Subject: Small wooden dish rack for our kitchen range

Hello,

We sell kitchenware to people in small flats, and many of them have no room for a full draining rack. We need a small wooden dish rack that stands by the sink or in a cupboard and keeps five plates on edge, apart from each other. We expect to sell 10,000 a year.

It should take plates 180 to 280 mm across, with rims 3 to 7 mm thick and weighing up to 0.8 kg each, and small chopping boards up to 15 mm thick. Plates should stand within 15 degrees of upright so that both faces drain, with their lower edge at least 3 mm off the worktop. They should go in and lift out with one hand. The rack must not rock, or tip over with one plate or with five.

It will be used wet, wiped down and left to dry in the air, but not soaked or put in a dishwasher. Whatever touches the plates must be fit for food contact. People will knock it and pick it up carelessly: whatever keeps the plates apart must take a 20 N sideways push at its top and a 100 N upward pull.

The rack ships ready to use in our stock carton, 220 x 180 x 140 mm inside. It may weigh 220 g at most, because the postage steps up above that once it is packed.

We can pay 6 dollars a rack. It will be made by a small woodenware works, which has no money for special tooling beyond simple stops and holding fixtures, and few hands for finishing work.

Please send us a design that we can take to them.

Kind regards,
Purchasing, kitchen range

---

**What the plates and the carton demand**

The plates weigh 5 x 8 N = 40 N, which is little for wood. The harder cases are the 20 N push at the top of a divider, the 100 N pull, and the geometry: a 180 mm plate must not touch the worktop, and a 280 mm plate must not tip the rack. The carton limits the assembled size, and 220 g limits the amount and species of wood.

**Decisions**

1. **An open frame with upright pegs.** A solid base 195 x 160 x 20 mm with dividers on it would be 624 cm³, or about 290 g at 0.47 g/cm³. That is over the limit before the dividers are added, and it would hold water. I use two rails lying side by side, tied by two round crossbars, with six pegs on each rail. The pegs face each other in pairs and form five slots. Water falls through the middle.

2. **A 100 mm gap between the rails.** A plate's round rim hangs between the two inner top edges, and its weight returns it to the middle if it rolls. A wider gap cradles it better but lets it sink further. With the 1 mm edge rounding, a 180 mm plate sinks 15.6 mm below the top of the 25 mm rail and clears the worktop by 9.4 mm. A 110 mm gap would still leave 5.7 mm, but its longer crossbars would see 92 x 122.5 / 269 = 42 MPa under the 100 N pull, over the 40 MPa I allow.

3. **Pegs at 30 mm pitch.** With 10 mm pegs the clear slot is 20 mm, so a 15 mm board drops in easily. A 25 mm pitch would leave exactly 15 mm. A 35 mm pitch would make the rack 238 mm long, too long for the carton.

4. **Pegs 100 mm high over the rail.** A plate's foot rests against the front pair and its back leans on the tops of the rear pair. The worst case is a 180 mm plate with a 3 mm rim hanging between the rails. It leans 17 mm over about 89 mm of height, or 11 degrees. Pegs 70 mm high would let it lean about 16 degrees.

5. **10 mm dowel for the pegs.** A 20 N push at the tip gives 20 x 100 / 98 = 20 MPa at the rail, against the 40 MPa I allow for pine in a wet kitchen. An 8 mm dowel would reach 40 MPa. A 12 mm dowel would narrow the slot to 18 mm and thin the wood between the sockets. The rod is used as sold, which the price asks for.

6. **Pegs buried 15 mm.** The socket wall takes the bending. The end bevel leaves 14 mm bearing fully, and the pressure at the mouth is 20/(10 x 14) + 6 x 20 x 107/(10 x 14²) = 6.7 MPa. Dry softwood beds in at about 17 MPa across the grain. Burying 10 mm would bring the pressure to about 16 MPa. The socket is 16 mm deep, and the last millimetre is a pocket for glue and trapped air. This leaves 9 mm of wood under a peg socket.

7. **14 mm crossbars outside the end pegs, in a 25 mm square rail.** Their sockets run past the middle of the rail, so they can't share a position with a peg. The bars are 180 mm apart, which braces the frame. The rail is 213 mm long, which leaves 2.9 mm of wood between the sockets of a bar and the end peg, and about 9 mm beyond the bar.
   - Under the end slots, the top of a 10 mm bar would be only 5 mm below the tops of a 20 mm rail, so plates could land on it. Rims of about 5 to 7 mm could wedge beside it, at an estimated 5 N of extra pull on a rack that weighs about 2 N, and plates standing on it could roll up to about 20 mm sideways.
   - A 195 mm rail 30 mm square, with 10 mm bars set low under the end slots, would clear the plates, but the rack would weigh 206 to 243 g.
   - The 100 N pull sets the thickness. With only the other rail held, one bar takes 100 x 165 / 180 = 92 N of a pull on an end peg, or 92 x 112.5 / 269 = 38 MPa. A 10 mm bar would see 106 MPa.
   - The bars are buried 20 mm, in sockets 21 mm deep. The pressure at the mouth is 92/(14 x 19) + 6 x 92 x 122/(14 x 19²) = 13.7 MPa. Burying 15 mm would bring it to 24.5 MPa, and the wood would bed in.
   - A 20 mm high rail would leave only 3 mm of wood above and below a bar, where 25 mm leaves about 5 mm. At that height a rail 30 mm wide could bring the rack to 234 g, so it is 25 mm wide.

8. **Spruce rails, pine dowels.** The wood comes to 388 cm³. At 0.45 to 0.53 g/cm³ that is 175 to 206 g. Beech, at about 0.72, would come to 280 g.

9. **Glue in all sixteen joints.** A peg's buried end has about π x 10 x 14 = 440 mm² of glue face, so a 100 N pull gives 0.23 MPa. I choose a water-resistant PVA, class D3 to EN 204. The sockets are blind, so the outer faces stay whole.

**Making 20,000 rails and 140,000 dowels**

- **Rail:** sawn from planed 25 x 25 mm strip with eased edges, then bored and trimmed on a router in two set-ups, one for the top and one for the inner face. The six peg sockets are 10.1 mm in diameter and 16 mm deep, the two crossbar sockets 14.1 mm and 21 mm, so each set-up needs one size of boring tool. The pattern is symmetric end for end, so the same rail, turned half round, serves both sides.
- **Pegs and crossbars:** dowel rod is fed through the lathe, bevelled 1 mm at both ends and parted off in one set-up. Drum sanding removes the pip. Pegs are 115 mm long and crossbars 140 mm.
- **Finish:** one dip of the whole rack in food-safe oil after the glue has set. Oiling the pieces first would mean masking every glue face, which neither the price nor the labour allows.
- **Bought in:** planed strip, 10 mm and 14 mm dowel rod, glue and oil. There are no metal fasteners.

**Assembly, in order**

1. Blow the sockets clean. Glue both crossbars into the first rail, 20 mm deep.
2. Glue the second rail onto them, peg sockets upward. Nothing in its shape prevents it going on upside down, so this needs a look.
3. Clamp the frame on a flat plate against a 100 mm spacer.
4. Meter glue onto the walls of the top sockets, start the pegs by hand, and press all twelve with one platen to a stop 125 mm above the plate. The stops set the height, so small errors in dowel length disappear into the pockets.
5. Wipe off the surplus, leave for 24 hours, then dip in oil.

**Check against the brief**

Two misses hold up the rack's release: the rail's ends may split under the 100 N pull, and neighbouring plates can touch, on which the buyer hasn't answered yet.

- **Five plates, 180 to 280 mm; boards to 15 mm:** met, with five 20 mm slots, as long as the plates all lean the same way. Missed otherwise: two neighbours that lean towards each other touch above the pegs. A wider pitch would only let them lean further, and pegs tall enough to keep them apart would not fit the carton, so I ask the buyer whether plates may touch there.
- **3 mm off the worktop:** met, 9.4 mm at the worst with a 180 mm plate.
- **Within 15 degrees of upright:** met by calculation for flat plates, 11 degrees at the worst. Deeply dished plates are to be tested.
- **In and out with one hand:** met in all five slots. In an end slot, the lowest point of a leaning plate comes at most 70 + 25 x 17 / 89 = 75 mm from the middle of the rack, and the crossbars begin at 83 mm.
- **No tipping:** met. A lone 280 mm plate leaning outward in an end slot puts its weight about 75 mm from the middle, and the rail ends at 106.5 mm. Five that lean the same way put theirs about 15 mm from the middle.
- **No rocking:** to be tested. Gluing on a flat plate serves it.
- **20 N push:** met by calculation, at 20 MPa in the peg and 6.7 MPa at the socket. The empty rack tips at about 1 N, so the full push comes only when it is held. Hard pushes on a wet, held rack may still loosen a peg, so wetted racks have to be tested under this push before release.
- **100 N pull:** met by calculation when the peg's own rail is held, at 0.23 MPa in the glue, where D3 asks for 2 MPa after four days in water. Missed when only the other rail is held. The crossbars then carry the pull across the gap, at 38 MPa in the bar against the 40 MPa I allow, and 13.7 MPa at its socket against about 17 MPa for dry wood. Wet wood beds in sooner, so the socket isn't shown to hold in use. The harder-loaded bar also pries the rail open across the grain, with 1.5 x 92 x 122 / 19 = 886 N. Spruce parts at about 2.5 MPa that way, so this takes 886 / (9.5 x 2.5) = 37 mm of sound wood along the grain. Only 9 mm lies beyond the bar, and the end peg's socket cuts into the wood on the other side. The glue round the bar helps by an amount I can't calculate. A joint that spares the rail's ends and holds when wet, within the carton and 220 g, has still to be worked out and tested, and the model doesn't have it.
- **Wet use:** to be tested. Repeated soaking can loosen the joints. Rod and drill scatter may also open the 0.1 mm play to an estimated 0.4 mm, which the glue must fill.
- **Food contact:** to be tested, on the chosen oil and glue.
- **Carton:** met, 213 x 150 x 125 mm in 220 x 180 x 140 mm.
- **220 g:** not shown for the heaviest wood. The wood weighs 175 to 206 g, and the heaviest leaves 14 g for glue and oil, which I estimate at 10 g at most. Finished racks have to be weighed, and a top density for the bought wood set from that, before release.
- **6 dollars:** not costed; the works has to quote first. Stock rod, one rail for both sides and a single dip serve it.
- **Simple tooling, few finishing hands:** gluing needs only a flat plate, a spacer, stops and a platen, and finishing is drum sanding, a wipe and the dip. Whether the works can do this for 10,000 racks a year is still to be asked of it.

design.py (build123d, millimetres) builds the pieces and their assembly, and ends with product, the parts list, where each made piece names the folder of its shop programs. Its other words: bodies: what moves as one, the first standing still; joins: how the copies of a body hold; order: each copy with the way it comes from, and how far; carries: the load of its use; yearly: how many are made in a year; spec: the ratings, loads, sizes and flows of such a product.

FILE: design.py
"""Wooden dish rack: two rails tied by two crossbars, with six pairs of pegs that form five slots."""
from build123d import *

# Rails
RAIL_LENGTH = 213
RAIL_WIDTH = 25
RAIL_HEIGHT = 25
RAIL_EDGE_R = 1
RAIL_GAP = 100  # a plate's rim hangs between the two inner top edges

# Pegs
PEGS_PER_RAIL = 6
PEG_PITCH = 30
PEG_HEIGHT = 100  # over the rail

# Crossbars, outside the end pegs, where no plate reaches them
CROSSBAR_PITCH = PEGS_PER_RAIL * PEG_PITCH
CROSSBAR_Z = RAIL_HEIGHT / 2

# Glued dowel joints; a press closes them against its stops, which set the rail gap and the peg height
PEG_D, CROSSBAR_D = 10, 14  # stock rod, used as sold
DOWEL_BEVEL = 1
PEG_BURIED, CROSSBAR_BURIED = 15, 20  # the socket's wall takes the bending
PEG_SOCKET_D, CROSSBAR_SOCKET_D = 10.1, 14.1  # leave play for the glue
GLUE_POCKET = 1  # under each buried end, for the glue and air that it pushes ahead

PEG_SOCKET_DEPTH = PEG_BURIED + GLUE_POCKET
CROSSBAR_SOCKET_DEPTH = CROSSBAR_BURIED + GLUE_POCKET
PEG_LENGTH = PEG_HEIGHT + PEG_BURIED
CROSSBAR_LENGTH = RAIL_GAP + 2 * CROSSBAR_BURIED
RAIL_X = (RAIL_GAP + RAIL_WIDTH) / 2
PEG_Z = RAIL_HEIGHT - PEG_BURIED
PEG_YS = [(i - (PEGS_PER_RAIL - 1) / 2) * PEG_PITCH for i in range(PEGS_PER_RAIL)]
CROSSBAR_YS = [-CROSSBAR_PITCH / 2, CROSSBAR_PITCH / 2]
RACK_HEIGHT = RAIL_HEIGHT + PEG_HEIGHT

# Pale rails and honey dowels
RAIL_WOOD, RAIL_FINISH = "spruce", "#efcda0 oiled spruce"
DOWEL_WOOD, DOWEL_FINISH = "pine", "#d4944a oiled pine"


def make_rail():
    """Origin in the middle of the underside, grain along y, inner face toward +x."""
    with BuildPart() as rail:
        with BuildSketch():
            Rectangle(RAIL_WIDTH, RAIL_LENGTH)
        extrude(amount=RAIL_HEIGHT)  # plain underside
        fillet(rail.edges(), RAIL_EDGE_R)
        # Peg sockets in the top
        with Locations(*[(0, y, RAIL_HEIGHT) for y in PEG_YS]):
            Hole(PEG_SOCKET_D / 2, PEG_SOCKET_DEPTH)
        # Crossbar sockets in the inner face
        with Locations(Plane.YZ.offset(RAIL_WIDTH / 2)):
            with Locations(*[(y, CROSSBAR_Z) for y in CROSSBAR_YS]):
                Hole(CROSSBAR_SOCKET_D / 2, CROSSBAR_SOCKET_DEPTH)
    return rail.part


def bevelled_dowel(diameter, length):
    """Stands on z = 0, with the same bevel at both ends."""
    with BuildPart() as dowel:
        with BuildSketch():
            Circle(diameter / 2)
        extrude(amount=length)
        # On a buried end the bevel is the lead-in
        chamfer(dowel.edges().filter_by(GeomType.CIRCLE), DOWEL_BEVEL)
    return dowel.part


def make_peg():
    return bevelled_dowel(PEG_D, PEG_LENGTH)


def make_crossbar():
    return bevelled_dowel(CROSSBAR_D, CROSSBAR_LENGTH)


if __name__ == "__main__":
    rail, peg, crossbar = make_rail(), make_peg(), make_crossbar()
    assembly = Compound(children=[
        Location((-RAIL_X, 0, 0)) * rail,  # Rail-1
        Location((RAIL_X, 0, 0), (0, 0, 180)) * rail,  # Rail-2
        *[Location((-CROSSBAR_LENGTH / 2, y, CROSSBAR_Z), (0, 90, 0)) * crossbar for y in CROSSBAR_YS],  # Crossbar
        *[Location((x, y, PEG_Z)) * peg for x in (-RAIL_X, RAIL_X) for y in PEG_YS],  # Peg
    ])

RAILS = ["Rail-1", "Rail-2"]
CROSSBARS = ["Crossbar-1", "Crossbar-2"]
PEGS = [f"Peg-{i + 1}" for i in range(2 * PEGS_PER_RAIL)]

product = {
    "name": "Wooden dish rack",
    "yearly": 10000,
    # The rack is oiled whole once the glue has set; the oil is listed with each piece
    "pieces": {
        "Rail": {"folder": "rail", "material": RAIL_WOOD, "finish": RAIL_FINISH},
        "Peg": {"folder": "peg", "material": DOWEL_WOOD, "finish": DOWEL_FINISH},
        "Crossbar": {"folder": "crossbar", "material": DOWEL_WOOD, "finish": DOWEL_FINISH},
    },
    "bodies": {"frame": RAILS + CROSSBARS + PEGS},
    # A metered shot of water-resistant PVA (EN 204 D3) in each of the sixteen sockets
    "joins": [
        *[[bar, side, "glue"] for bar in CROSSBARS for side in RAILS],
        *[[name, RAILS[i // PEGS_PER_RAIL], "glue"] for i, name in enumerate(PEGS)],
    ],
    "order": [
        {"put": ["Rail-1"]},
        {"put": CROSSBARS, "from": [1, 0, 0], "travel": 2 * CROSSBAR_SOCKET_DEPTH},
        {"put": ["Rail-2"], "from": [1, 0, 0], "travel": 2 * CROSSBAR_SOCKET_DEPTH},  # peg sockets up, flat, to a spacer
        {"put": PEGS, "from": [0, 0, 1], "travel": 2 * PEG_SOCKET_DEPTH},  # centre marks down, under one platen
    ],
    "carries": [{"on": RAILS, "newtons": 40}],  # five plates of 0.8 kg
    "spec": {
        "size": [RAIL_LENGTH, RAIL_GAP + 2 * RAIL_WIDTH, RACK_HEIGHT],
        "grams": 206,
        "use": "kitchen, wet",
        "loads": [
            {"on": "Peg-1", "newtons": 20, "way": [0, -1, 0], "at": [-RAIL_X, PEG_YS[0], RACK_HEIGHT]},  # a push at the tip
            {"on": "Peg-2", "newtons": 100, "way": [0, 0, 1]},  # a pull on the glue
            {"on": "Peg-6", "newtons": 20, "way": [-1, 0, 0], "at": [-RAIL_X, PEG_YS[-1], RACK_HEIGHT]},  # across the rail
        ],
    },
}
